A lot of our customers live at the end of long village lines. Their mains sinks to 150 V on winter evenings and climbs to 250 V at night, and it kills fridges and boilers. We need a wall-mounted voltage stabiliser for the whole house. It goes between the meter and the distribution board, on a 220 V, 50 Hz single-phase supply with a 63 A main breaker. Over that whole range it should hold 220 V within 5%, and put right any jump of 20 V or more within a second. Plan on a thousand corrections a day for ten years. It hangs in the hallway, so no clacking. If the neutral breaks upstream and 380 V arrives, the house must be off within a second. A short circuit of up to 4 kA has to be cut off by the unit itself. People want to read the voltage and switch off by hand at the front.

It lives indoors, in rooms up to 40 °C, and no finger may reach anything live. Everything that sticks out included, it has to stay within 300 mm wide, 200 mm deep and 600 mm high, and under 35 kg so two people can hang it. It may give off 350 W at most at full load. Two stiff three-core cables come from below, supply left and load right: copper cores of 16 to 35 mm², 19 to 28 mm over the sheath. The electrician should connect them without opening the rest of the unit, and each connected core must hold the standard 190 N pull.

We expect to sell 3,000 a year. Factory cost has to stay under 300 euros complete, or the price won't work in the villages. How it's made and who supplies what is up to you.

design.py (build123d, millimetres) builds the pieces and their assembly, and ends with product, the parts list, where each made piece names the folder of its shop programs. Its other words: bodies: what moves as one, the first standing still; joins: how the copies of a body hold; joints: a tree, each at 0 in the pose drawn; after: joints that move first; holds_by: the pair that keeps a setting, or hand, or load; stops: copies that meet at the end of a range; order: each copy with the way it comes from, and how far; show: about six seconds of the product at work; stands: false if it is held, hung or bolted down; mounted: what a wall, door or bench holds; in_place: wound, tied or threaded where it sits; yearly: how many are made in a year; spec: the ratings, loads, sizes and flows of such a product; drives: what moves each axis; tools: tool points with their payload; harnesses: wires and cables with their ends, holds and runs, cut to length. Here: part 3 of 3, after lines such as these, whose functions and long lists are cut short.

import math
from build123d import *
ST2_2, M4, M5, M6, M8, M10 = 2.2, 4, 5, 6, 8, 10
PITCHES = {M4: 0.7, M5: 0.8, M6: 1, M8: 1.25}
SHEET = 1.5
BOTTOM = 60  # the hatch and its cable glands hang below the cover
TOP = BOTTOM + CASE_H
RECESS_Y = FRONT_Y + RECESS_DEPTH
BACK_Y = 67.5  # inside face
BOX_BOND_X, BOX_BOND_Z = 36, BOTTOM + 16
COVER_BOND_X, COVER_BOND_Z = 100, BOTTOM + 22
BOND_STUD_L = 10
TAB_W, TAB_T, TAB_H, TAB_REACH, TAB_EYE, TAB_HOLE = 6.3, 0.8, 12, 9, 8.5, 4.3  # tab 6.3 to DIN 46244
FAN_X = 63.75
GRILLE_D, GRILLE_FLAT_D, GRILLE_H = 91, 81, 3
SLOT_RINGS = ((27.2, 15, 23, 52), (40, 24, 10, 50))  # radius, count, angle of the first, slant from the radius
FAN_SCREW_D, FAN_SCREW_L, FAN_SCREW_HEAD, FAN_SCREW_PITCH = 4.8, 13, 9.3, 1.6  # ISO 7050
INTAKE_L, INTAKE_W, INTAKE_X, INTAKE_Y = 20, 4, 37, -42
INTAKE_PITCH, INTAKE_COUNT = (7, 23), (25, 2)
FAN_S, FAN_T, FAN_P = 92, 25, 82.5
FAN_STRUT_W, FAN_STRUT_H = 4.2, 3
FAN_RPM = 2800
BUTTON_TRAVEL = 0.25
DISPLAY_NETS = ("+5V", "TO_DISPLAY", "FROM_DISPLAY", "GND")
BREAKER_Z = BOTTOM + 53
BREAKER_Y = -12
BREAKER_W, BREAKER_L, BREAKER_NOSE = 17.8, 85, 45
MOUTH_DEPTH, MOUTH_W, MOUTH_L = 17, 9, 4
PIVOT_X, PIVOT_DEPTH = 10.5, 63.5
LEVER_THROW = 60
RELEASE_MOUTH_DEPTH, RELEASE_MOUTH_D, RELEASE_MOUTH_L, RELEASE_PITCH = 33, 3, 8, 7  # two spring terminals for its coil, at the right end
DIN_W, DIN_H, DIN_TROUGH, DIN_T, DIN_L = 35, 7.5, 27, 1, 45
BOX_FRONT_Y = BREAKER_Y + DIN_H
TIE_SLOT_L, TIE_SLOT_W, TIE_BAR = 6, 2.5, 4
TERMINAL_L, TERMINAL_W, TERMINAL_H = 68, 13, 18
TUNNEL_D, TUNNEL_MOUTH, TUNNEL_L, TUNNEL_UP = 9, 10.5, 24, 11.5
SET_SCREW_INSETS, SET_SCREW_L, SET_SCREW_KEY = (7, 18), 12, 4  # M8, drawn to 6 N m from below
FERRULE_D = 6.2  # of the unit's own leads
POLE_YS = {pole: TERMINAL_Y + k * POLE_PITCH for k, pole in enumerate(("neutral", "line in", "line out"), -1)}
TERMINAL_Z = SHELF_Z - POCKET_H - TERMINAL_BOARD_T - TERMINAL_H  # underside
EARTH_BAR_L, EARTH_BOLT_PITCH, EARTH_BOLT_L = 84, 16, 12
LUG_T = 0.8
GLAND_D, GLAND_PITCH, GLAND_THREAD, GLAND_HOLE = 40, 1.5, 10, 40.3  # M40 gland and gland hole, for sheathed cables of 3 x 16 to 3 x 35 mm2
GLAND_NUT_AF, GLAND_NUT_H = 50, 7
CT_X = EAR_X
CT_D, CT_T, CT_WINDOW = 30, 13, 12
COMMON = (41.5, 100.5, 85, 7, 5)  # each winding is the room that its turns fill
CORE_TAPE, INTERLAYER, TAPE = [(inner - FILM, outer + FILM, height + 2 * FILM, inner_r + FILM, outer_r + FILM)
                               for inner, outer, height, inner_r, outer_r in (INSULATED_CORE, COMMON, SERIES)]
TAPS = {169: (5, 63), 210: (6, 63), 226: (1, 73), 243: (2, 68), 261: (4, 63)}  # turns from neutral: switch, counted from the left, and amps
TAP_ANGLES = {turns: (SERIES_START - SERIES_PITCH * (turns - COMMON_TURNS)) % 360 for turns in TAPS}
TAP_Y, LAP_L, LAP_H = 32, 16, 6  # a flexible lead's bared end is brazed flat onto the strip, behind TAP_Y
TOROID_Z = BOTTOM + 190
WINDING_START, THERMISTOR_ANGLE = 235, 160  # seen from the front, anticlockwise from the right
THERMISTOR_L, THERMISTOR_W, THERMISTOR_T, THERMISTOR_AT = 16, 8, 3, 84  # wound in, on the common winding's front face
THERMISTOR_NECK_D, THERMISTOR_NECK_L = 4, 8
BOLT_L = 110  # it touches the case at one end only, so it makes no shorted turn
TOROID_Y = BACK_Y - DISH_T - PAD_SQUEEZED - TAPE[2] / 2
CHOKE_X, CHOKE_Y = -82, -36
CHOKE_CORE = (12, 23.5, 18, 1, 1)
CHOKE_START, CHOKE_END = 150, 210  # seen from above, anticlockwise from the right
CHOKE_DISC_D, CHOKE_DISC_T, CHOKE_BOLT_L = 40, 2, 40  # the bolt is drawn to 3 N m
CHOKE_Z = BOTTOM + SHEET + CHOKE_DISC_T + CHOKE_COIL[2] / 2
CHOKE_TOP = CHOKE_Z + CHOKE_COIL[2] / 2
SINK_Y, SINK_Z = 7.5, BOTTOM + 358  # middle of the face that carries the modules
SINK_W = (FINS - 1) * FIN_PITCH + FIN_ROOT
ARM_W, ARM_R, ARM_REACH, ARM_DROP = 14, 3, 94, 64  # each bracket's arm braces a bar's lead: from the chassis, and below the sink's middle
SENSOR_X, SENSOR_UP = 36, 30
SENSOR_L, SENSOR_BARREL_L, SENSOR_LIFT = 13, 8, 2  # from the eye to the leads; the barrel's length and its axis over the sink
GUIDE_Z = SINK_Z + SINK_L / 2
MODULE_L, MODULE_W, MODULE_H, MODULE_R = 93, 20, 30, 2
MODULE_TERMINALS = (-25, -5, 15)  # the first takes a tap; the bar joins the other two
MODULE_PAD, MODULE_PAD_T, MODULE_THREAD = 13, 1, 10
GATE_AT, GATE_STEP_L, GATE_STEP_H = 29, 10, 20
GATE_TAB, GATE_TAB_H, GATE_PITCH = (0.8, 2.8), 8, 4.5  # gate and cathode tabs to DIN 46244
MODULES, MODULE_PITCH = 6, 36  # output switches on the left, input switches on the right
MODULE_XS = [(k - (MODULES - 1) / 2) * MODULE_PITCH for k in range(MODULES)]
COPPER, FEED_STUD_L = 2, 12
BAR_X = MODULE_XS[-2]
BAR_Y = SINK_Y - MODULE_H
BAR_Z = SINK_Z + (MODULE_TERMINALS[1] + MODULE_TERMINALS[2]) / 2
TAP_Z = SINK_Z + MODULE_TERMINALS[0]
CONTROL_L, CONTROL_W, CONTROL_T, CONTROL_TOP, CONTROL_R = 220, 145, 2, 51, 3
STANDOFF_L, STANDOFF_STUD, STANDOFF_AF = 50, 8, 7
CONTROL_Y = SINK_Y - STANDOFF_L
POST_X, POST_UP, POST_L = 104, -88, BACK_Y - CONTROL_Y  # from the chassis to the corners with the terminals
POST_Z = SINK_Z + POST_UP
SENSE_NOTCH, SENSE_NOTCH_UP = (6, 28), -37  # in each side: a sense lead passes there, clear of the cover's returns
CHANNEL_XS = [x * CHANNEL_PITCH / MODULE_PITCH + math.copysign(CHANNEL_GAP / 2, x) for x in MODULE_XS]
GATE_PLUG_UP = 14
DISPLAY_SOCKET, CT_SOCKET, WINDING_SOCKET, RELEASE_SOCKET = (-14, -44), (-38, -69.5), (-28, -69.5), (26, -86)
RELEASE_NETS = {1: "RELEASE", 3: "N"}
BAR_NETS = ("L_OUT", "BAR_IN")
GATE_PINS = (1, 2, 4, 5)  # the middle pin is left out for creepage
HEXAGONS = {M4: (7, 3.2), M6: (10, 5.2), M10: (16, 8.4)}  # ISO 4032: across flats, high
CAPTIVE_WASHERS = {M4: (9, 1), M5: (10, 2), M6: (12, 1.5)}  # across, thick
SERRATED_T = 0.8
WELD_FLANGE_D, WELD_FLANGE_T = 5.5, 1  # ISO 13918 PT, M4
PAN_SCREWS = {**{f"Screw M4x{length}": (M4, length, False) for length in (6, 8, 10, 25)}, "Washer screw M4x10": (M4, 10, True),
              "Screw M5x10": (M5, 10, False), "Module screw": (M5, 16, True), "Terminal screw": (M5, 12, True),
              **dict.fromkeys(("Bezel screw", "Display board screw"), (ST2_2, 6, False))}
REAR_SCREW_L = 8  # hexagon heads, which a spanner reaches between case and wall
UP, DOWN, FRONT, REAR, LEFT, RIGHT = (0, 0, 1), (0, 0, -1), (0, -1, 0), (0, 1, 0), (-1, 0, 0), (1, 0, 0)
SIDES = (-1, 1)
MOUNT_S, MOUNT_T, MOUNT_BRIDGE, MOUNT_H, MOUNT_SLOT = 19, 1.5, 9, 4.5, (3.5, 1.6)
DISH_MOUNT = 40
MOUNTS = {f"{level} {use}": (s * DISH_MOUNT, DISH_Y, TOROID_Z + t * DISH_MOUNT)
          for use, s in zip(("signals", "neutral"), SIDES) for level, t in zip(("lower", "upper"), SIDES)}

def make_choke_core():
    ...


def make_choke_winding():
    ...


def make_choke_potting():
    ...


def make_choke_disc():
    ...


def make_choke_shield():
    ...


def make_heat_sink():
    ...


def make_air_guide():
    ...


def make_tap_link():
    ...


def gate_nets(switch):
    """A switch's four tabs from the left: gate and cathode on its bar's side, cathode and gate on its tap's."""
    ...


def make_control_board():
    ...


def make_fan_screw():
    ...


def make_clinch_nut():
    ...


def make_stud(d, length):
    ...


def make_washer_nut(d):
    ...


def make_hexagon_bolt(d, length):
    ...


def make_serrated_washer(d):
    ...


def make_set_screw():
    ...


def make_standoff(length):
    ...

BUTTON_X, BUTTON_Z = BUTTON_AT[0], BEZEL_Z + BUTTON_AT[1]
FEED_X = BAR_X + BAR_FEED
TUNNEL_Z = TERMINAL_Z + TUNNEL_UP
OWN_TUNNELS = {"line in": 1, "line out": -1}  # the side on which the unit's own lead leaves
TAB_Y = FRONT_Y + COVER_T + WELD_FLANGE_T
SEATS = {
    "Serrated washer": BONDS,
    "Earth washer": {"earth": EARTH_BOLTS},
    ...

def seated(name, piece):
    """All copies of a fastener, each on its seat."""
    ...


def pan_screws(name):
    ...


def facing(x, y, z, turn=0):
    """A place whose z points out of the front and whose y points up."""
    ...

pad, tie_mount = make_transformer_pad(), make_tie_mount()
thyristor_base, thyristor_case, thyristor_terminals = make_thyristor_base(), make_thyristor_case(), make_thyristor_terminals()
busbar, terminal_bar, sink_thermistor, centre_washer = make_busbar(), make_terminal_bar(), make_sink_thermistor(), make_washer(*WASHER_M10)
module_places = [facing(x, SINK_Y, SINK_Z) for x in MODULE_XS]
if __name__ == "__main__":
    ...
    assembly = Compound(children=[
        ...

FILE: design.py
        Location((CHOKE_X, CHOKE_Y, BOTTOM + SHEET)) * make_choke_shield(),  # Choke shield-1
        Location((CHOKE_X, CHOKE_Y, CHOKE_TOP)) * make_choke_disc(),  # Choke disc-1
        Location((CHOKE_X, CHOKE_Y, CHOKE_Z)) * make_choke_potting(),  # Choke potting-1
        Location((CHOKE_X, CHOKE_Y, CHOKE_Z)) * make_choke_core(),  # Choke core-1
        Location((CHOKE_X, CHOKE_Y, CHOKE_Z)) * make_choke_winding(),  # Choke winding-1
        facing(0, SINK_Y, SINK_Z) * make_heat_sink(),  # Heat sink-1
        Location((0, 0, GUIDE_Z)) * make_air_guide(),  # Air guide-1
        *[place * thyristor_base for place in module_places],  # Thyristor base
        *[place * thyristor_case for place in module_places],  # Thyristor case
        *[place * thyristor_terminals for place in module_places],  # Thyristor terminals
        *[facing(s * BAR_X, BAR_Y, BAR_Z, 90 - 90 * s) * busbar for s in SIDES],  # Busbar
        *[facing(s * FEED_X, BAR_Y, BAR_Z) * make_stud(M6, FEED_STUD_L) for s in SIDES],  # Feed stud
        facing(0, BAR_Y, TAP_Z) * make_tap_link(),  # Tap link-1
        *[facing(s * SENSOR_X, SINK_Y, SINK_Z + SENSOR_UP) * sink_thermistor for s in SIDES],  # Sink thermistor
        facing(0, CONTROL_Y, SINK_Z) * make_control_board(),  # Control board-1
        *[facing(*point) * tie_mount for point in MOUNTS.values()],  # Tie mount
        *seated("Clinch nut M4", make_clinch_nut()),  # Clinch nut M4
        *seated("Serrated washer", make_serrated_washer(M4)),  # Serrated washer
        *seated("Earth washer", make_serrated_washer(M6)),  # Earth washer
        *seated("Earth bolt", make_hexagon_bolt(M6, EARTH_BOLT_L)),  # Earth bolt
        *seated("Set screw", make_set_screw()),  # Set screw
        *pan_screws("Screw M4x6"),  # Screw M4x6
        *pan_screws("Screw M4x8"),  # Screw M4x8
        *pan_screws("Screw M4x10"),  # Screw M4x10
        *pan_screws("Screw M4x25"),  # Screw M4x25
        *pan_screws("Washer screw M4x10"),  # Washer screw M4x10
        *pan_screws("Screw M5x10"),  # Screw M5x10
        *pan_screws("Module screw"),  # Module screw
        *pan_screws("Terminal screw"),  # Terminal screw
        *seated("Rear screw", make_hexagon_bolt(M4, REAR_SCREW_L)),  # Rear screw
        *seated("Standoff", make_standoff(STANDOFF_L)),  # Standoff
        *seated("Board post", make_standoff(POST_L)),  # Board post
        *seated("Fan screw", make_fan_screw()),  # Fan screw
        *pan_screws("Bezel screw"),  # Bezel screw
        *pan_screws("Display board screw"),  # Display board screw
        *seated("Nut M6", make_washer_nut(M6)),  # Nut M6
        *seated("Earth nut M4", make_washer_nut(M4)),  # Earth nut M4
    ])


def copies(name, count):
    return [f"{name}-{k}" for k in range(1, count + 1)]


def fasteners(name, purpose):
    """The copies of a fastener that serve one purpose, each with the way it comes from."""
    seats = [(use, way) for use, group in SEATS[name].items() for _, way in group]
    return {f"{name}-{k}": way for k, (use, way) in enumerate(seats, 1) if use == purpose}


def put(way, travel, *names):
    return {"put": list(names), "from": way, "travel": travel}


def fit(name, purpose, travel=20):
    """Steps that fit those fasteners, one for each side they come from."""
    ways = fasteners(name, purpose)
    return [put(way, travel, *[copy for copy in ways if ways[copy] == way]) for way in dict.fromkeys(ways.values())]


def thread(d, start, end, male=False, at=(0, 0), pitch=None):
    return {"male": male, "d": d, "pitch": pitch or PITCHES[d], "from": [*at, start], "to": [*at, end]}


def made(folder, material, finish):
    return {"folder": folder, "material": material, "finish": finish}


def bought(name, material, finish, grams, *threads):
    return {"bought": name, "material": material, "finish": finish, "grams": grams, **({"threads": threads} if threads else {})}


def washer_nut(d, material, grams):
    return bought(f"hexagon nut M{d} with captive conical washer", material, material, grams, thread(d, CAPTIVE_WASHERS[d][1], CAPTIVE_WASHERS[d][1] + HEXAGONS[d][1]))


def plain_screw(d, length):
    return {"bought": f"TAPPING {d}x{length}" if d == ST2_2 else f"ISO7045 M{d}x{length}", "finish": "zinc steel"}


def washer_screw(name, grams):
    d, length, _ = PAN_SCREWS[name]
    return bought(f"pan head screw M{d} x {length} with captive conical {'and flat washers' if d == M5 else 'washer'}", "zinc steel", "zinc steel", grams,
                  thread(d, 0, CAPTIVE_WASHERS[d][1] - length, male=True))


def brass_standoff(length, grams):
    return bought(f"male-female hexagon standoff M4 x {length:g} + {STANDOFF_STUD}, {STANDOFF_AF} across flats, brass", "brass", "brass", grams,
                  thread(M4, 0, -STANDOFF_STUD, male=True), thread(M4, length, length - STANDOFF_STUD))


STEEL, GRAPHITE, WHITE = "steel DC01", "#4b505b paint", "#e2e4ee paint"
ARAMID, GLASS_CLOTH = "#e6dcc0 plastic", "#d9c48c plastic"
FAN = "axial fan 92 x 92 x 25 with brushless motor, 12 V 2.6 W, 87 m3/h"
BREAKER = "circuit breaker 1-pole B63 230 V 63 A 4.5 kA, with a built-in shunt release for 110 to 415 V AC"
THYRISTORS = "thyristor module 20 mm, two thyristors, 1600 V 106 A"
DISPLAY = "LED display, four digits of 0.56 inch, red, 0.3 W"
SWITCH = "push switch for boards, 6 square, 7 high, surface mount, 1.6 N"
FANS = {"left fan": 1, "right fan": 2}
SINK_BRACKETS = ["Left sink bracket-1", "Right sink bracket-1"]
CORE_BOARDS = ["Core liner-1", "Core sleeve-1", *copies("Core ring", 2)]
TOROID_LAYERS = ["Core tape-1", "Common winding-1", "Interlayer tape-1", "Series winding-1", "Outer tape-1"]


def lug(copy, thread_size, at, out, axis):
    return {"on": copy, "by": f"ring M{thread_size}", "at": at, "out": out, "row": axis}


def terminal(pole):
    return f"Terminal bar-{list(POLE_YS).index(pole) + 1}"


def tunnel_end(pole):
    side = OWN_TUNNELS[pole]
    return {"on": terminal(pole), "by": "ferrule", "at": (side * TERMINAL_L / 2, POLE_YS[pole], TUNNEL_Z + (TUNNEL_D - FERRULE_D) / 2), "out": (side, 0, 0)}


def neutral_lug(side, under=0):
    return lug(terminal("neutral"), M5, (0, POLE_YS["neutral"], TERMINAL_Z - under), Vector(side, -0.6, 0).normalized(), DOWN)


def bar_lug(side):
    return lug(f"Busbar-{SIDES.index(side) + 1}", M6, (side * FEED_X, BAR_Y - COPPER, BAR_Z), DOWN, FRONT)


def breaker_end(side):
    return {"on": "Breaker case-1", "by": "ferrule", "at": (side * (BREAKER_L / 2 - MOUTH_L), BREAKER_Y - MOUTH_DEPTH, BREAKER_Z), "out": (side, 0, 0)}


def outward(angle):
    return Vector(math.cos(math.radians(angle)), 0, math.sin(math.radians(angle)))


def winding_end(copy, radius, angle, y, out):
    return {"on": copy, "by": "lead", "at": Vector(0, y, TOROID_Z) + outward(angle) * radius, "out": Vector(out).normalized()}


def choke_end(angle):
    return {"on": "Choke winding-1", "by": "lead", "at": Vector(CHOKE_X, CHOKE_Y, CHOKE_TOP) + Vector(CHOKE_CORE[1] + 1, 0).rotate(Axis.Z, angle), "out": UP}


def mount(use):
    return f"Tie mount-{list(MOUNTS).index(use) + 1}"


def tied(use, along, bundle):
    """A cable tie round a bundle of that diameter, on one of the mounts."""
    return {"tie": mount(use), "at": Vector(MOUNTS[use]) + Vector(FRONT) * (MOUNT_H + bundle / 2), "along": along}


def taped(angle, y, along):
    """Glass tape that braces a power lead to the toroid's rim."""
    at = Vector(0, y, TOROID_Z) + outward(angle) * (TAPE[1] + LINE_WIRE_D / 2)
    return {"by": "tape", "on": "Outer tape-1", "at": at, "along": along, "after": "@switch stack"}


def way_point(x, y, height):
    """A point so high over the cover's lower edge."""
    return [x, y, BOTTOM + height]


def past_post(side):
    return [side * (POST_X - STANDOFF_AF - TIED_LEAD / 2), BAR_Y - TIED_LEAD, POST_Z]


def arm_tie(side):
    """On the arm's inner face, so that the lead stays clear of the cover's returns."""
    at = (side * (SINK_W / 2 - TIED_LEAD), BACK_Y - ARM_REACH + TIE_BAR / 2, SINK_Z - ARM_DROP)
    return {"tie": SINK_BRACKETS[side > 0], "at": at, "along": UP, "after": "@switch stack"}


def socket(number, **words):
    return {"board": "Control board-1", "ref": f"J{number}", **words}


def own_leads(copy, at, out, row):
    return {"on": copy, "by": "lead", "at": at, "out": out, "row": row, "pitch": 1.5}


def over_board(place, height):
    """A point so high over a place on the control board."""
    return [place[0], CONTROL_Y - CONTROL_T - height, SINK_Z + place[1]]


def gate_lead(switch):
    """From a module's four tabs through the board's window to its channel."""
    x, plug_x = MODULE_XS[switch - 1], CHANNEL_XS[switch - 1]
    tabs = {"on": f"Thyristor terminals-{switch}", "by": "spade 2.8", "at": (x, SINK_Y - GATE_STEP_H - GATE_TAB_H / 2, SINK_Z + GATE_AT), "out": FRONT, "row": RIGHT, "pitch": GATE_PITCH}
    return {"name": f"Gates {switch}", "after": "@switch stack", "ends": {"tabs": tabs, "ctl": socket(switch, after=BOARD_FIXED, keyed="each comes through its own window")},
            "runs": [{"via": ["tabs", 58, over_board((x, GATE_AT), 10), over_board(((x + plug_x) / 2, (GATE_AT + GATE_PLUG_UP) / 2), 23), "ctl"], "cover": "sleeve"}],
            "wires": [[net, f"tabs.{k}", f"ctl.{pin}", f"AWG20 {'yellow' if net[0] == 'G' else 'red'} silicone", 0.2] for k, (net, pin) in enumerate(zip(gate_nets(switch), GATE_PINS), 1)]}


def sense_lead(name, side, number):
    """From a bar's feed stud, over the power lug, to its fuse on the board; short and sleeved, as only the breaker protects it."""
    ends = {"bar": lug(f"Busbar-{SIDES.index(side) + 1}", M6, (side * FEED_X, BAR_Y - COPPER - LUG_T, BAR_Z), (-side, 0, 0), FRONT),
            "ctl": socket(number, after=BOARD_FIXED, out=UP)}
    notch = [side * (CONTROL_L - SENSE_NOTCH[0]) / 2, CONTROL_Y, SINK_Z + SENSE_NOTCH_UP]
    return {"name": name, "after": "@switch stack", "ends": ends,
            "runs": [{"via": ["bar", 100, way_point(side * 76, -32, 354), way_point(side * 96, -38, 339), notch, "ctl"], "cover": "sleeve"}],
            "wires": [[BAR_NETS[side > 0], "bar.1", "ctl.1", f"{SENSE_WIRE} brown silicone", 0.2]]}


def lead(name, after, net, wire, amps, start, end, *run, sleeved=False, **holds):
    """One power lead; run gives its free lengths, the points it is led through and its holds."""
    via = ["a", *run, "b"]
    return {"name": name, "after": after, "ends": {"a": start, "b": end}, "holds": holds, "runs": [{"via": via, "cover": "sleeve"} if sleeved else via],
            "wires": [[net, "a.1", "b.1", wire, amps]]}


def tap_lead(turns):
    """A flexible lead, brazed to the strip. It runs forward on the rim, and if its tap lies far from the switches, round the rim."""
    (switch, amps), angle, (*lengths, last), bands = TAPS[turns], TAP_ANGLES[turns], TAP_RUNS[turns], TAP_BANDS.get(turns, ())
    root = winding_end("Series winding-1", TAPE[1] + LINE_WIRE_D / 2, angle, TAP_Y, FRONT) | {"by": "weld", "after": "Series winding-1"}
    end = lug("Tap link-1" if switch == 4 else f"Thyristor terminals-{switch}", M5, (MODULE_XS[switch - 1], BAR_Y - COPPER * (switch == 4), TAP_Z), DOWN, FRONT)
    holds = {f"band {k}": taped(at, LANE_Y, outward(at + math.copysign(90, MODULE_XS[switch - 1]))) for k, at in enumerate(bands, 1)}
    run = [item for stretch in zip(lengths, holds) for item in stretch]
    return lead(f"Tap {turns}", "@switch stack", f"TAP{turns}", "16 mm2 white silicone", amps, root, end, TAIL_RUN - 1, "rim", *run, last,
                rim=taped(angle, TAP_Y - TAIL_RUN, FRONT), **holds)


TAP_BANDS, LANE_Y = {210: (-90, -45, 0), 226: (160,)}, -13  # where the two long leads are taped to the rim, behind the line leads
TAIL_RUN, TIED_RUN, RIM_RUN, ARM_RUN, BAR_RUN = 20, 2 * DISH_MOUNT + 1, 85.5, 110, 59
TAP_RUNS = {169: (97,), 210: (66, RIM_RUN, RIM_RUN, 136), 226: (62, 98), 243: (67,), 261: (92,)}  # free lengths from tape to tape, and to the lug
LINE_WIRE, LINE_WIRE_D = "16 mm2 brown silicone", 7.6
TIED_LEAD = math.ceil(LINE_WIRE_D / 2)  # from a sheet to the middle of a lead that is tied to it
COVER_LEAD = 250
DISPLAY_LOOP = [(24, 95), (24, 158), (15, 170), (1, 170), (-8, 158), (-8, 122), (-16, 112), (-28, 112), (-37, 124)]  # x and height: its slack lies clear of the mains leads
SENSE_WIRE = "2.5 mm2"  # bears what the breaker lets through in a short circuit
BOARD_FIXED = list(fasteners("Washer screw M4x10", "control board"))[-1]

product = {
    "name": "Wall-mounted thyristor voltage stabiliser, 220 V, 63 A",
    "yearly": 3000,
    "pieces": {
        "Chassis": made("chassis", STEEL, GRAPHITE),
        "Cover": made("cover", STEEL, WHITE),
        "Top plate": made("top_plate", STEEL, GRAPHITE),
        "Bottom plate": made("bottom_plate", STEEL, GRAPHITE),
        "Hatch": made("hatch", STEEL, GRAPHITE),
        "Terminal box": made("terminal_box", STEEL, GRAPHITE),
        "Left sink bracket": made("left_sink_bracket", STEEL, GRAPHITE),
        "Right sink bracket": made("right_sink_bracket", STEEL, GRAPHITE),
        "Transformer seat": made("transformer_seat", STEEL, GRAPHITE),
        "Clamp dish": made("clamp_dish", STEEL, "zinc steel"),
        "Transformer pad": made("transformer_pad", "rubber EPDM", "black rubber"),
        "Core": made("core", "grain-oriented electrical steel", "steel"),
        "Core liner": made("core_liner", "insulation winding", ARAMID),
        "Core sleeve": made("core_sleeve", "insulation winding", ARAMID),
        "Core ring": made("core_ring", "aramid paper", ARAMID),
        "Core tape": made("core_tape", "insulation winding", GLASS_CLOTH),
        "Common winding": made("common_winding", "copper winding", "copper"),
        "Interlayer tape": made("interlayer_tape", "insulation winding", GLASS_CLOTH),
        "Series winding": made("series_winding", "copper winding", "copper"),
        "Outer tape": made("outer_tape", "insulation winding", GLASS_CLOTH),
        "Centre potting": made("centre_potting", "cast epoxy", "black plastic"),
        "Choke winding": made("choke_winding", "copper winding", "copper"),
        "Choke disc": made("choke_disc", "G10 laminate", "#b9c07a plastic"),
        "Choke shield": made("choke_shield", "G10 laminate", "#b9c07a plastic"),
        "Choke potting": made("choke_potting", "cast epoxy", "black plastic"),
        "Heat sink": made("heat_sink", "aluminium 6063-T6", "aluminium"),
        "Air guide": made("air_guide", "PC V0", "black plastic"),
        "Busbar": made("busbar", "copper ETP", "tin"),
        "Tap link": made("tap_link", "copper ETP", "tin"),
        "Terminal board": made("terminal_board", "BMC", "black plastic"),
        "Terminal bar": made("terminal_bar", "brass C360", "tin"),
        "Earth bar": made("earth_bar", "brass C360", "tin"),
        "Bezel": made("bezel", "ABS V0", "black plastic"),

        "Button": made("button", "ABS V0", "black plastic"),
        "Display board": made("display_board", "FR4", "green circuit board"),
        "Control board": made("control_board", "FR4", "green circuit board"),
        "Fan frame": bought(FAN, "pbt, glass-filled", "black plastic", 50),
        "Fan rotor": bought(FAN, "pbt, glass-filled, on a steel ring magnet", "black plastic", 34),
        "Breaker case": bought(BREAKER, "PA6-GF30 V0", "#d5d6de plastic", 108),
        "Breaker lever": bought(BREAKER, "PA6-GF30 V0", "#77787a plastic", 3),
        "DIN rail": bought(f"DIN rail 35 x 7.5, slotted, {DIN_L} long", "zinc steel", "zinc steel", 18),
        "End stop": bought("end stop clip for a 35 mm rail, 8 wide", "PA6", "grey plastic", 8),
        "Current transformer": bought("current transformer 100 A / 50 mA, window 12", "PBT-GF30 V0", "black plastic", 38),
        "Thyristor base": bought(THYRISTORS, "nickel-plated copper", "nickel", 47),
        "Thyristor case": bought(THYRISTORS, "PBT-GF30 V0 filled with gel", "light grey plastic", 43,
                                 *[thread(M5, MODULE_H - MODULE_PAD_T, MODULE_H - MODULE_PAD_T - MODULE_THREAD, at=(0, y)) for y in MODULE_TERMINALS]),
        "Thyristor terminals": bought(THYRISTORS, "nickel-plated copper", "nickel", 5),
        "Sink thermistor": bought("NTC thermistor 10k in an M4 ring lug, insulated, with leads", "tinned copper", "tin", 0.9),
        "Winding thermistor": bought("NTC thermistor 10k for windings, class F, insulated for 4 kV, with sleeved leads", "cast epoxy", "black plastic", 0.8),
        "Winding splice": bought("parallel crimp connector for 16 to 25 mm2, DIN 46341 A, tinned copper", "tinned copper", "tin", 3),
        "Choke core": bought("iron powder ring core 47 x 24 x 18, coated", "powder core iron", "yellow paint", 150),
        "Display body": bought(DISPLAY, "PC", "black plastic", 8),
        "Display segments": bought(DISPLAY, "cast epoxy", "#d8201c plastic", 0.2),
        "Switch body": bought(SWITCH, "PA6", "black plastic", 0.25),
        "Switch stem": bought(SWITCH, "acetal (POM)", "grey plastic", 0.07),
        "Cable gland": bought("polyamide cable gland M40 x 1.5, cable 19 to 28 mm, with dust disc", "PA6 V0", "black plastic", 55, thread(GLAND_D, 0, -GLAND_THREAD, male=True, pitch=GLAND_PITCH)),
        "Gland nut": bought("polyamide locknut for a cable gland, M40 x 1.5", "PA6-GF30 V0", "black plastic", 9, thread(GLAND_D, 0, GLAND_NUT_H, pitch=GLAND_PITCH)),
        "Serrated washer": bought("serrated lock washer DIN 6798 A for M4", "zinc steel", "zinc steel", 0.2),
        "Earth washer": bought("serrated lock washer DIN 6798 A for M6", "zinc steel", "zinc steel", 0.4),
        "Tie mount": bought("self-adhesive cable tie mount 19 x 19, heat-stabilised nylon, acrylic adhesive", "PA6 V0", "white plastic", 0.8),
        "Set screw": {"bought": f"ISO4026 M8x{SET_SCREW_L}", "finish": "zinc steel"},
        "Nut M6": washer_nut(M6, "zinc steel", 3.4),
        "Earth nut M4": washer_nut(M4, "zinc steel", 1.2),
        "Earth bolt": {"bought": f"ISO4017 M6x{EARTH_BOLT_L}"},
        "Earth tab": bought("angled tab 6.3 x 0.8, DIN 46342, for M4", "brass", "tin", 1),
        "Earth lead stud": {"bought": f"STUD M4x{BOND_STUD_L}"},
        "Cover earth stud": bought(f"weld stud M4 x {BOND_STUD_L}, ISO 13918 PT, steel 4.8, copper plated", "mild steel S235", "copper", 1.1, thread(M4, WELD_FLANGE_T, BOND_STUD_L, male=True)),
        "Choke bolt": {"bought": f"ISO4017 M6x{CHOKE_BOLT_L}"},
        "Centre bolt": {"bought": f"ISO4017 M10x{BOLT_L}"},
        "Centre washer": bought("large washer ISO 7093 for M10", "zinc steel", "zinc steel", 12),
        "Centre nut": {"bought": "ISO7040 M10"},
        "Clinch nut M4": {"bought": "CLINCH M4"},
        "Feed stud": {"bought": f"STUD M6x{FEED_STUD_L}"},
        "Rear screw": {"bought": f"ISO4017 M4x{REAR_SCREW_L}"},
        **{name: plain_screw(d, length) for name, (d, length, washers) in PAN_SCREWS.items() if not washers},
        **{name: washer_screw(name, grams) for name, grams in (("Washer screw M4x10", 2.3), ("Module screw", 5), ("Terminal screw", 4.4))},
        "Standoff": brass_standoff(STANDOFF_L, 16),
        "Board post": brass_standoff(POST_L, 39),
        "Fan screw": bought(f"countersunk tapping screw ISO 7050 ST{FAN_SCREW_D} x {FAN_SCREW_L}, cross recess", "zinc steel", "nickel", 1.5,
                            thread(FAN_SCREW_D, (FAN_SCREW_D - FAN_SCREW_HEAD) / 2, -FAN_SCREW_L, male=True, pitch=-FAN_SCREW_PITCH)),
    },
    "bodies": {
        "case": ["Chassis-1"],
        **{fan: [f"Fan rotor-{k}"] for fan, k in FANS.items()},
        "lever": ["Breaker lever-1"],
        "button": ["Button-1", "Switch stem-1"],
    },
    "joins": [
        *[[copy, "Chassis-1", "weld"] for copy in ("Terminal box-1", "Transformer seat-1", *SINK_BRACKETS)],  # spot welds
        ["Cover earth stud-1", "Cover-1", "weld"],  # capacitor-discharge weld
        *[[nut, host, "press"] for host in SEATS["Clinch nut M4"] for nut in fasteners("Clinch nut M4", host)],  # the sheet flows into the knurls of these nuts and studs
        *[[f"Feed stud-{k}", f"Busbar-{k}", "press"] for k in (1, 2)],
        ["Earth lead stud-1", "Terminal box-1", "press"],
        *[[outer, inner, "glue"] for inner, outer in zip(TOROID_LAYERS, TOROID_LAYERS[1:])],  # varnish
        *[[board, "Core-1", "glue"] for board in CORE_BOARDS],  # varnish
        *[["Core tape-1", board, "glue"] for board in CORE_BOARDS],  # the tape's own adhesive
        *[["Winding splice-1", winding, "crimp"] for winding in ("Common winding-1", "Series winding-1")],
        ["Centre potting-1", "Outer tape-1", "glue"],
        ["Choke winding-1", "Choke core-1", "glue"],  # varnish
        ["Choke potting-1", "Choke winding-1", "glue"],
        ["Winding thermistor-1", "Common winding-1", "glue"],  # varnish
        *[[mount(use), "Clamp dish-1", "glue"] for use in MOUNTS],
        *[[stop, "DIN rail-1", "clamp"] for stop in copies("End stop", 2)],
        ["Display segments-1", "Display body-1", "glue"],  # epoxy, cast into the reflector
        ["Display body-1", "Display board-1", "solder"],
        ["Switch body-1", "Display board-1", "solder"],
        ["Button-1", "Switch stem-1", "press"],  # crush ribs
    ],
    "joints": [
        *[{"name": fan, "type": "hinge", "on": "case", "moves": fan, "at": [s * FAN_X, 0, TOP - SHEET - FAN_T / 2], "axis": DOWN} for fan, s in zip(FANS, SIDES)],
        {"name": "breaker", "type": "hinge", "on": "case", "moves": "lever", "at": [PIVOT_X, BREAKER_Y - PIVOT_DEPTH, BREAKER_Z], "axis": UP,
         "range": [0, LEVER_THROW], "holds_by": ["Breaker case-1", "Breaker lever-1"]},  # by its own toggle spring and latch
        {"name": "button", "type": "slide", "on": "case", "moves": "button", "at": [BUTTON_X, RECESS_Y, BUTTON_Z], "axis": REAR,
         "range": [0, BUTTON_TRAVEL], "holds_by": ["Switch body-1", "Switch stem-1"]},  # it keeps no setting: the switch's dome returns it
    ],
    "stops": [
        *[{"joint": "breaker", "at": end, "between": ["Breaker lever-1", "Breaker case-1"]} for end in (0, LEVER_THROW)],
        {"joint": "button", "at": BUTTON_TRAVEL, "between": ["Switch stem-1", "Switch body-1"]},
    ],
    "drives": [{"joint": fan, "by": [f"Fan frame-{k}", f"Fan rotor-{k}"], "rated": 0.0045, "peak": 0.009, "speed": FAN_RPM * 6, "brake": False} for fan, k in FANS.items()],
    # Supplies and loads
    # Mains, 135 to 280 V, 63 A: left gland > terminal bar 2 > Line in > breaker > Choke in (through the current transformer) > choke > Choke out > right bar
    #   > switch 4, 5 or 6 > tap leads and winding > switch 1, 2 or 3 > left bar > Line out > terminal bar 3 > right gland; 220 V, 73 A at most.
    #   The load is dropped over 290 V in, under 198 V out, and on overload; the breaker is tripped after 0.9 s over 310 V in
    # Neutral: through terminal bar 1; Neutral takes the common winding's 22 A. Earth: through the earth bar > chassis > terminal box > Cover earth
    # Control board, 0.2 A: right bar > Input sense > J8 > fuse > varistor, measuring transformer and 12 V supply; left bar > Output sense > J7 > fuse
    #   > varistor and measuring transformer; both return by J9 > Board neutral > terminal bar 1
    # 12 V, 1.25 A, isolated: two fans of 0.22 A (J14, J15, their own leads); six gate transformers > J1 to J6 > Gates 1 to 6 > the switches, 0.45 A in pulses of 0.7 A a gate
    # The breaker's shunt release, 1 A until the breaker opens: input fuse > relay > J17 > its own pair of wires beside Board neutral
    # 5 V, 0.1 A, from it: controller; J16 > Signals > display board with its button
    # Inputs: current transformer (J10) by Signals; the thermistors of winding and sink (J11 to J13) by their own leads
    # The chassis's wiring lies within the cover's mouth. The cover's own two leads let it come 200 forward, and unplug by hand
    "harnesses": [
        lead("Line in", "End stop-2", "L_IN", LINE_WIRE, 63, tunnel_end("line in"), breaker_end(1), 110, way_point(70, 12, 74), way_point(72, -16, 64), sleeved=True),
        lead("Choke in", "End stop-2", "L_SW", LINE_WIRE, 63, breaker_end(-1), choke_end(CHOKE_START), 78, [CT_X - CT_T, BREAKER_Y - MOUTH_DEPTH, BREAKER_Z], sleeved=True),
        lead("Choke out", "@switch stack", "BAR_IN", LINE_WIRE, 63, choke_end(CHOKE_END), bar_lug(1),
             155, way_point(-92, -36, 76), way_point(-55, -19, 84), "below", RIM_RUN, "flank", RIM_RUN, "rim", ARM_RUN, past_post(1), "arm", BAR_RUN,
             below=taped(-90, BAR_Y, RIGHT), flank=taped(-45, BAR_Y, outward(45)), rim=taped(0, BAR_Y, UP), arm=arm_tie(1)),
        lead("Line out", "@switch stack", "L_OUT", LINE_WIRE, 73, bar_lug(-1), tunnel_end("line out"),
             BAR_RUN, "arm", ARM_RUN, past_post(-1), "rim", 180, way_point(-92, 5, 125), way_point(-64, 40, 80), arm=arm_tie(-1), rim=taped(180, BAR_Y, UP)),
        *map(tap_lead, TAPS),
        lead("Neutral", "Centre nut-1", "N", "6 mm2 blue silicone", 22, winding_end("Common winding-1", COMMON[1] + 2.5, WINDING_START, TOROID_Y, (0, -0.4, -1)), neutral_lug(-1),
             110, way_point(-58, 2, 62), way_point(-40, 2, 42)),
        lead("Cover earth", *fasteners("Serrated washer", "lead"), "PE", "6 mm2 green-yellow flex", 0, lug("Earth lead stud-1", M4, (BOX_BOND_X, BOX_FRONT_Y - SERRATED_T, BOX_BOND_Z), RIGHT, FRONT),
             {"on": "Earth tab-1", "by": "spade 6.3", "at": (COVER_BOND_X, TAB_Y + TAB_H - TAB_W / 2, COVER_BOND_Z + TAB_REACH - TAB_T / 2), "out": REAR, "after": "@cover"},
             COVER_LEAD, way_point(66, -30, 12), way_point(62, -58, 35), way_point(85, -55, 80), way_point(100, -20, 65)),
        sense_lead("Output sense", -1, 7),
        sense_lead("Input sense", 1, 8),
        {"name": "Board neutral", "after": "Centre nut-1",
         "ends": {"bar": neutral_lug(1, LUG_T), "ctl": socket(9, after=BOARD_FIXED, out=DOWN), "trip": socket(17, after=BOARD_FIXED),
                  "coil": {"on": "Breaker case-1", "by": "ferrule", "at": (BREAKER_L / 2, BREAKER_Y - RELEASE_MOUTH_DEPTH, BREAKER_Z), "out": RIGHT, "row": UP, "pitch": RELEASE_PITCH}},
         "holds": {level: {**tied(f"{level} neutral", UP, 6.5), "after": BOARD_FIXED} for level in ("lower", "upper")},
         "runs": [{"via": via, "cover": "sleeve"} for via in (
             ["bar", 180, way_point(45, 3, 43), way_point(59, -6, 62), way_point(45, -44, 100), "lower"],
             ["coil", 112, way_point(58, -50, 66), way_point(46, -53, 105), "lower"], ["lower", TIED_RUN, "upper"],
             ["upper", 80, way_point(66, -54, 252), "ctl"], ["upper", 60, over_board((RELEASE_SOCKET[0], CONTROL_TOP - CONTROL_W), 22), "trip"])],
         "wires": [["N", "bar.1", "ctl.1", f"{SENSE_WIRE} blue silicone", 0.2],
                   *[[net, f"trip.{pin}", f"coil.{k}", f"AWG20 {'blue' if net == 'N' else 'brown'} silicone", 1] for k, (pin, net) in enumerate(RELEASE_NETS.items(), 1)]]},
        *[gate_lead(switch) for switch in range(1, MODULES + 1)],
        *[{"name": f"Sink thermistor {k}", "after": BOARD_FIXED,
           "ends": {"ntc": own_leads(f"Sink thermistor-{k}", (s * SENSOR_X, SINK_Y - SENSOR_LIFT, SINK_Z + SENSOR_UP + SENSOR_L), UP, RIGHT), "ctl": socket(11 + k)},
           "runs": [{"via": ["ntc", 68, [s * SENSOR_X, -2, GUIDE_Z - 3], [s * SENSOR_X, -28, GUIDE_Z - 3], [s * SENSOR_X, -41, GUIDE_Z + 8], "ctl"], "cover": "sleeve"}],
           "wires": [[net, f"ntc.{pin}", f"ctl.{pin}", "AWG26 black PTFE", 0.001] for pin, net in enumerate((f"HEAT{k}", "GND"), 1)]} for k, s in enumerate(SIDES, 1)],
        {"name": "Winding thermistor", "after": BOARD_FIXED,  # its leads are wound in, and get their housing once the varnish is baked
         "ends": {"ntc": own_leads("Winding thermistor-1", Vector(0, TOROID_Y - COMMON[2] / 2 - THERMISTOR_NECK_L, TOROID_Z) + outward(THERMISTOR_ANGLE) * THERMISTOR_AT, FRONT, UP),
                  "ctl": socket(11, fitted_in_place=True)},
         "runs": [{"via": ["ntc", 130, way_point(-62, -54, 240), over_board((WINDING_SOCKET[0], CONTROL_TOP - CONTROL_W), 20), "ctl"], "cover": "sleeve"}],
         "wires": [[net, f"ntc.{pin}", f"ctl.{pin}", "AWG26 black PTFE", 0.001] for pin, net in enumerate(("HEAT_WINDING", "GND"), 1)]},
        {"name": "Signals", "after": BOARD_FIXED,
         "ends": {"display": {"board": "Display board-1", "ref": "J1"},
                  "ct": own_leads("Current transformer-1", (CT_X, BREAKER_Y - MOUTH_DEPTH - CT_D / 2, BREAKER_Z), FRONT, RIGHT),
                  "amps": socket(10), "serial": socket(16)},
         "holds": {level: tied(f"{level} signals", UP, 5) for level in ("lower", "upper")},
         "runs": [{"via": via, "cover": "sleeve", "dressed": "display" in via} for via in (
             ["display", COVER_LEAD, way_point(-8, -50, 71), *[way_point(x, -56, height) for x, height in DISPLAY_LOOP], "lower"],
             ["ct", 115, way_point(-60, -57, 70), way_point(-46, -52, 112), "lower"], ["lower", TIED_RUN, "upper"],
             *[["upper", length, over_board((place[0], CONTROL_TOP - CONTROL_W), 12), end]
               for end, place, length in (("amps", CT_SOCKET, 70), ("serial", DISPLAY_SOCKET, 105))])],
         "wires": [*[[net, f"serial.{pin}", f"display.{pin}", f"AWG26 {colour}", 0.1] for pin, (net, colour) in enumerate(zip(DISPLAY_NETS, ("red", "white", "grey", "black")), 1)],
                   *[[net, f"amps.{pin}", f"ct.{pin}", "AWG24 orange", 0.05] for pin, net in enumerate(("CT", "MID"), 1)]]},
        *[{"name": fan.capitalize(), "after": BOARD_FIXED,
           "ends": {"fan": own_leads(f"Fan frame-{k}", (s * FAN_X, -FAN_S / 2, TOP - SHEET - FAN_STRUT_H), FRONT, RIGHT), "ctl": socket(13 + k, keyed="alike: either socket serves either fan")},
           "runs": [{"via": ["fan", 130, [s * 78, -60, TOP - 24], [s * 50, -60, TOP - 30], [s * 18, -55, TOP - 14], "ctl"], "cover": "sleeve"}],
           "wires": [["+12V", "ctl.1", "fan.1", "AWG26 red", 0.22], ["FAN", "ctl.2", "fan.2", "AWG26 black", 0.22]]} for (fan, k), s in zip(FANS.items(), SIDES)],
    ],
    "order": [
        {"put": ["Chassis-1"]},
        *fit("Clinch nut M4", "Chassis-1"),
        {"group": "terminal box", "steps": [{"put": ["Terminal box-1"]}, *fit("Clinch nut M4", "Terminal box-1"), put(REAR, 20, "Earth lead stud-1")]},
        put(FRONT, 80, "@terminal box"),
        put(FRONT, 80, "Transformer seat-1", *SINK_BRACKETS),
        {"group": "terminals", "steps": [
            {"put": ["Terminal board-1"]},
            put(DOWN, 40, *copies("Terminal bar", len(POLE_YS))), *fit("Screw M5x10", "terminals"), *fit("Set screw", "terminals")]},
        put(DOWN, 90, "@terminals"), *fit("Washer screw M4x10", "terminal board"),
        put(DOWN, 70, "Earth bar-1"), *fit("Earth washer", "earth"), *fit("Earth bolt", "earth"), *fit("Set screw", "earth"),
        put(FRONT, 80, "Current transformer-1"), *fit("Washer screw M4x10", "current transformer"),
        *fit("Serrated washer", "lead"), *fit("Earth nut M4", "chassis"),
        {"group": "choke", "steps": [{"put": ["Choke core-1"]}, {"put": ["Choke winding-1"], "in_place": "wound"}, {"put": ["Choke potting-1"], "in_place": "poured"}]},
        {"group": "bottom", "steps": [
            {"put": ["Bottom plate-1"]}, *fit("Clinch nut M4", "Bottom plate-1"),
            put(DOWN, 50, "Choke bolt-1"), put(UP, 50, "Choke shield-1"), put(UP, 50, "@choke"), put(UP, 50, "Choke disc-1"), *fit("Nut M6", "choke")]},
        put(DOWN, 40, "@bottom"), *fit("Serrated washer", "bottom"), *fit("Rear screw", "bottom"), *fit("Serrated washer", "foot"), *fit("Screw M4x8", "foot"),
        put(FRONT, 30, "DIN rail-1"), *fit("Screw M4x6", "rail"),
        put(UP, 60, "End stop-1"), put(UP, 60, "Breaker case-1", "Breaker lever-1"), put(UP, 60, "End stop-2"),  # they snap on from the front as well
        {"group": "transformer", "steps": [
            {"put": ["Core-1"]},
            put(FRONT, 80, "Core liner-1", "Core sleeve-1"), put(FRONT, 20, "Core ring-1"), put(REAR, 20, "Core ring-2"),
            *[{"put": [layer], "in_place": "wound"} for layer in TOROID_LAYERS[:2]],
            put(FRONT, 20, "Winding thermistor-1"),
            *[{"put": [layer], "in_place": "wound"} for layer in TOROID_LAYERS[2:-1]],
            put(FRONT, 80, "Winding splice-1"), {"put": ["Outer tape-1"], "in_place": "wound"},
            {"put": ["Centre potting-1"], "in_place": "poured"}]},
        put(FRONT, 160, "Transformer pad-1"), put(FRONT, 160, "@transformer"), put(FRONT, 60, "Transformer pad-2"), put(FRONT, 60, "Clamp dish-1"),
        put(REAR, 40, "Centre washer-1"), put(REAR, 130, "Centre bolt-1"), put(FRONT, 40, "Centre washer-2"), put(FRONT, 40, "Centre nut-1"),
        *fit("Terminal screw", "neutral"),
        put(FRONT, 15, *map(mount, MOUNTS)),
        *[{"group": f"bar {k}", "steps": [{"put": [f"Busbar-{k}"]}, put(REAR, 20, f"Feed stud-{k}")]} for k in (1, 2)],
        {"group": "switch stack", "steps": [
            {"put": ["Heat sink-1"]},
            *[put(FRONT, 40, f"Thyristor base-{k}", f"Thyristor case-{k}", f"Thyristor terminals-{k}") for k in range(1, MODULES + 1)],
            *fit("Module screw", "modules", 45),
            put(FRONT, 40, *copies("Sink thermistor", 2)), *fit("Washer screw M4x10", "thermistors", 45),
            put(FRONT, 20, "@bar 1"), put(FRONT, 20, "@bar 2"), put(FRONT, 20, "Tap link-1"),
            *fit("Terminal screw", "bars"), *fit("Standoff", "control board")]},
        *fit("Board post", "control board", 120), put(FRONT, 160, "@switch stack"), *fit("Serrated washer", "sink"), *fit("Screw M4x10", "sink"),
        *fit("Terminal screw", "taps"), *fit("Nut M6", "feeds"),
        put(FRONT, 40, "Control board-1"), *fit("Washer screw M4x10", "control board"),
        {"group": "display", "steps": [
            {"put": ["Display board-1"]},
            put(FRONT, 20, "Display body-1", "Display segments-1"), put(FRONT, 20, "Switch body-1", "Switch stem-1"), put(FRONT, 20, "Button-1")]},
        {"group": "cover", "steps": [
            {"put": ["Cover-1"]},
            put(REAR, 20, "Cover earth stud-1"), put(REAR, 20, "Earth tab-1"), *fit("Earth nut M4", "cover"),
            put(FRONT, 20, "Bezel-1"), *fit("Bezel screw", "bezel"),
            put(REAR, 30, "@display"), *fit("Display board screw", "display board")]},
        put(FRONT, 180, "@cover"),  # for service it slides off the same way, once the top plate and the air guide are lifted out
        put(UP, 50, "Air guide-1"), *fit("Washer screw M4x10", "air guide"),
        {"group": "top", "steps": [
            {"put": ["Top plate-1"]}, *fit("Clinch nut M4", "Top plate-1"),
            *[put(DOWN, 40, f"Fan frame-{k}", f"Fan rotor-{k}") for k in FANS.values()], *fit("Fan screw", "fans")]},
        put(UP, 50, "@top"), *fit("Serrated washer", "top"), *fit("Rear screw", "top"), *fit("Screw M4x6", "cover"),
        {"group": "hatch", "steps": [{"put": ["Hatch-1"]}, *fit("Cable gland", "entries"), *fit("Gland nut", "entries")]},
        put(DOWN, 60, "@hatch"), *fit("Serrated washer", "hatch"), *fit("Screw M4x25", "hatch", 50),
    ],
    "show": [
        {"move": {"breaker": LEVER_THROW}, "seconds": 0.8},
        {"light": True, "seconds": 0.7},
        {"move": {"button": BUTTON_TRAVEL}, "seconds": 0.3},
        {"move": {"button": 0}, "seconds": 0.3},
        {"move": {fan: 2160 for fan in FANS}, "seconds": 4, "steady": True},
    ],
    "stands": False,
    "mounted": ["Chassis-1"],
    "spec": {
        "size": [271, 173, 513],  # over screws, lever, rails, hatch and glands; the case is 450 high
        "grams": 25500,
        "ka": 4.5,  # what the breaker clears; if a dead short leaves thyristors shorted, the shunt release trips it again at each closing
        "volts": 220, "amps": 63, "hz": 50, "bil_kv": 4, "watts_lost": 290, "cooling": "AF", "ip": 20,
        "swap": {"pull": UP, "grip": "Cover-1", "live": False, "tools": True},  # it lifts off its keyholes once the cables are out
        "loads": [{"on": bar, "newtons": 190, "way": way}  # the pull that a terminal for 35 mm2 must bear
                  for bar, way in ((terminal("neutral"), LEFT), (terminal("line in"), LEFT), (terminal("line out"), RIGHT), ("Earth bar-1", RIGHT))],
        "flows": [{"of": "air", "bar": 0, "bore": 3, "in": [INTAKE_X, INTAKE_Y + s * INTAKE_PITCH[1] / 2, BOTTOM + SHEET / 2],
                   "out": Vector(s * FAN_X, 0, TOP + GRILLE_H - SHEET / 2) + Vector(SLOT_RINGS[0][0], 0).rotate(Axis.Z, SLOT_RINGS[0][2])} for s in SIDES],
        "mates": [
            ["DIN rail-1", "DIN rail"], ["Breaker case-1", "DIN foot"],
            ["Thyristor base-1", "module 20"], ["Heat sink-1", "sink 20", [MODULE_XS[0], SINK_Y, SINK_Z], FRONT],
            ["Hatch-1", "gland hole M40", *SEATS["Cable gland"]["entries"][0]], ["Cable gland-1", "gland M40"],
        ],
    },
}
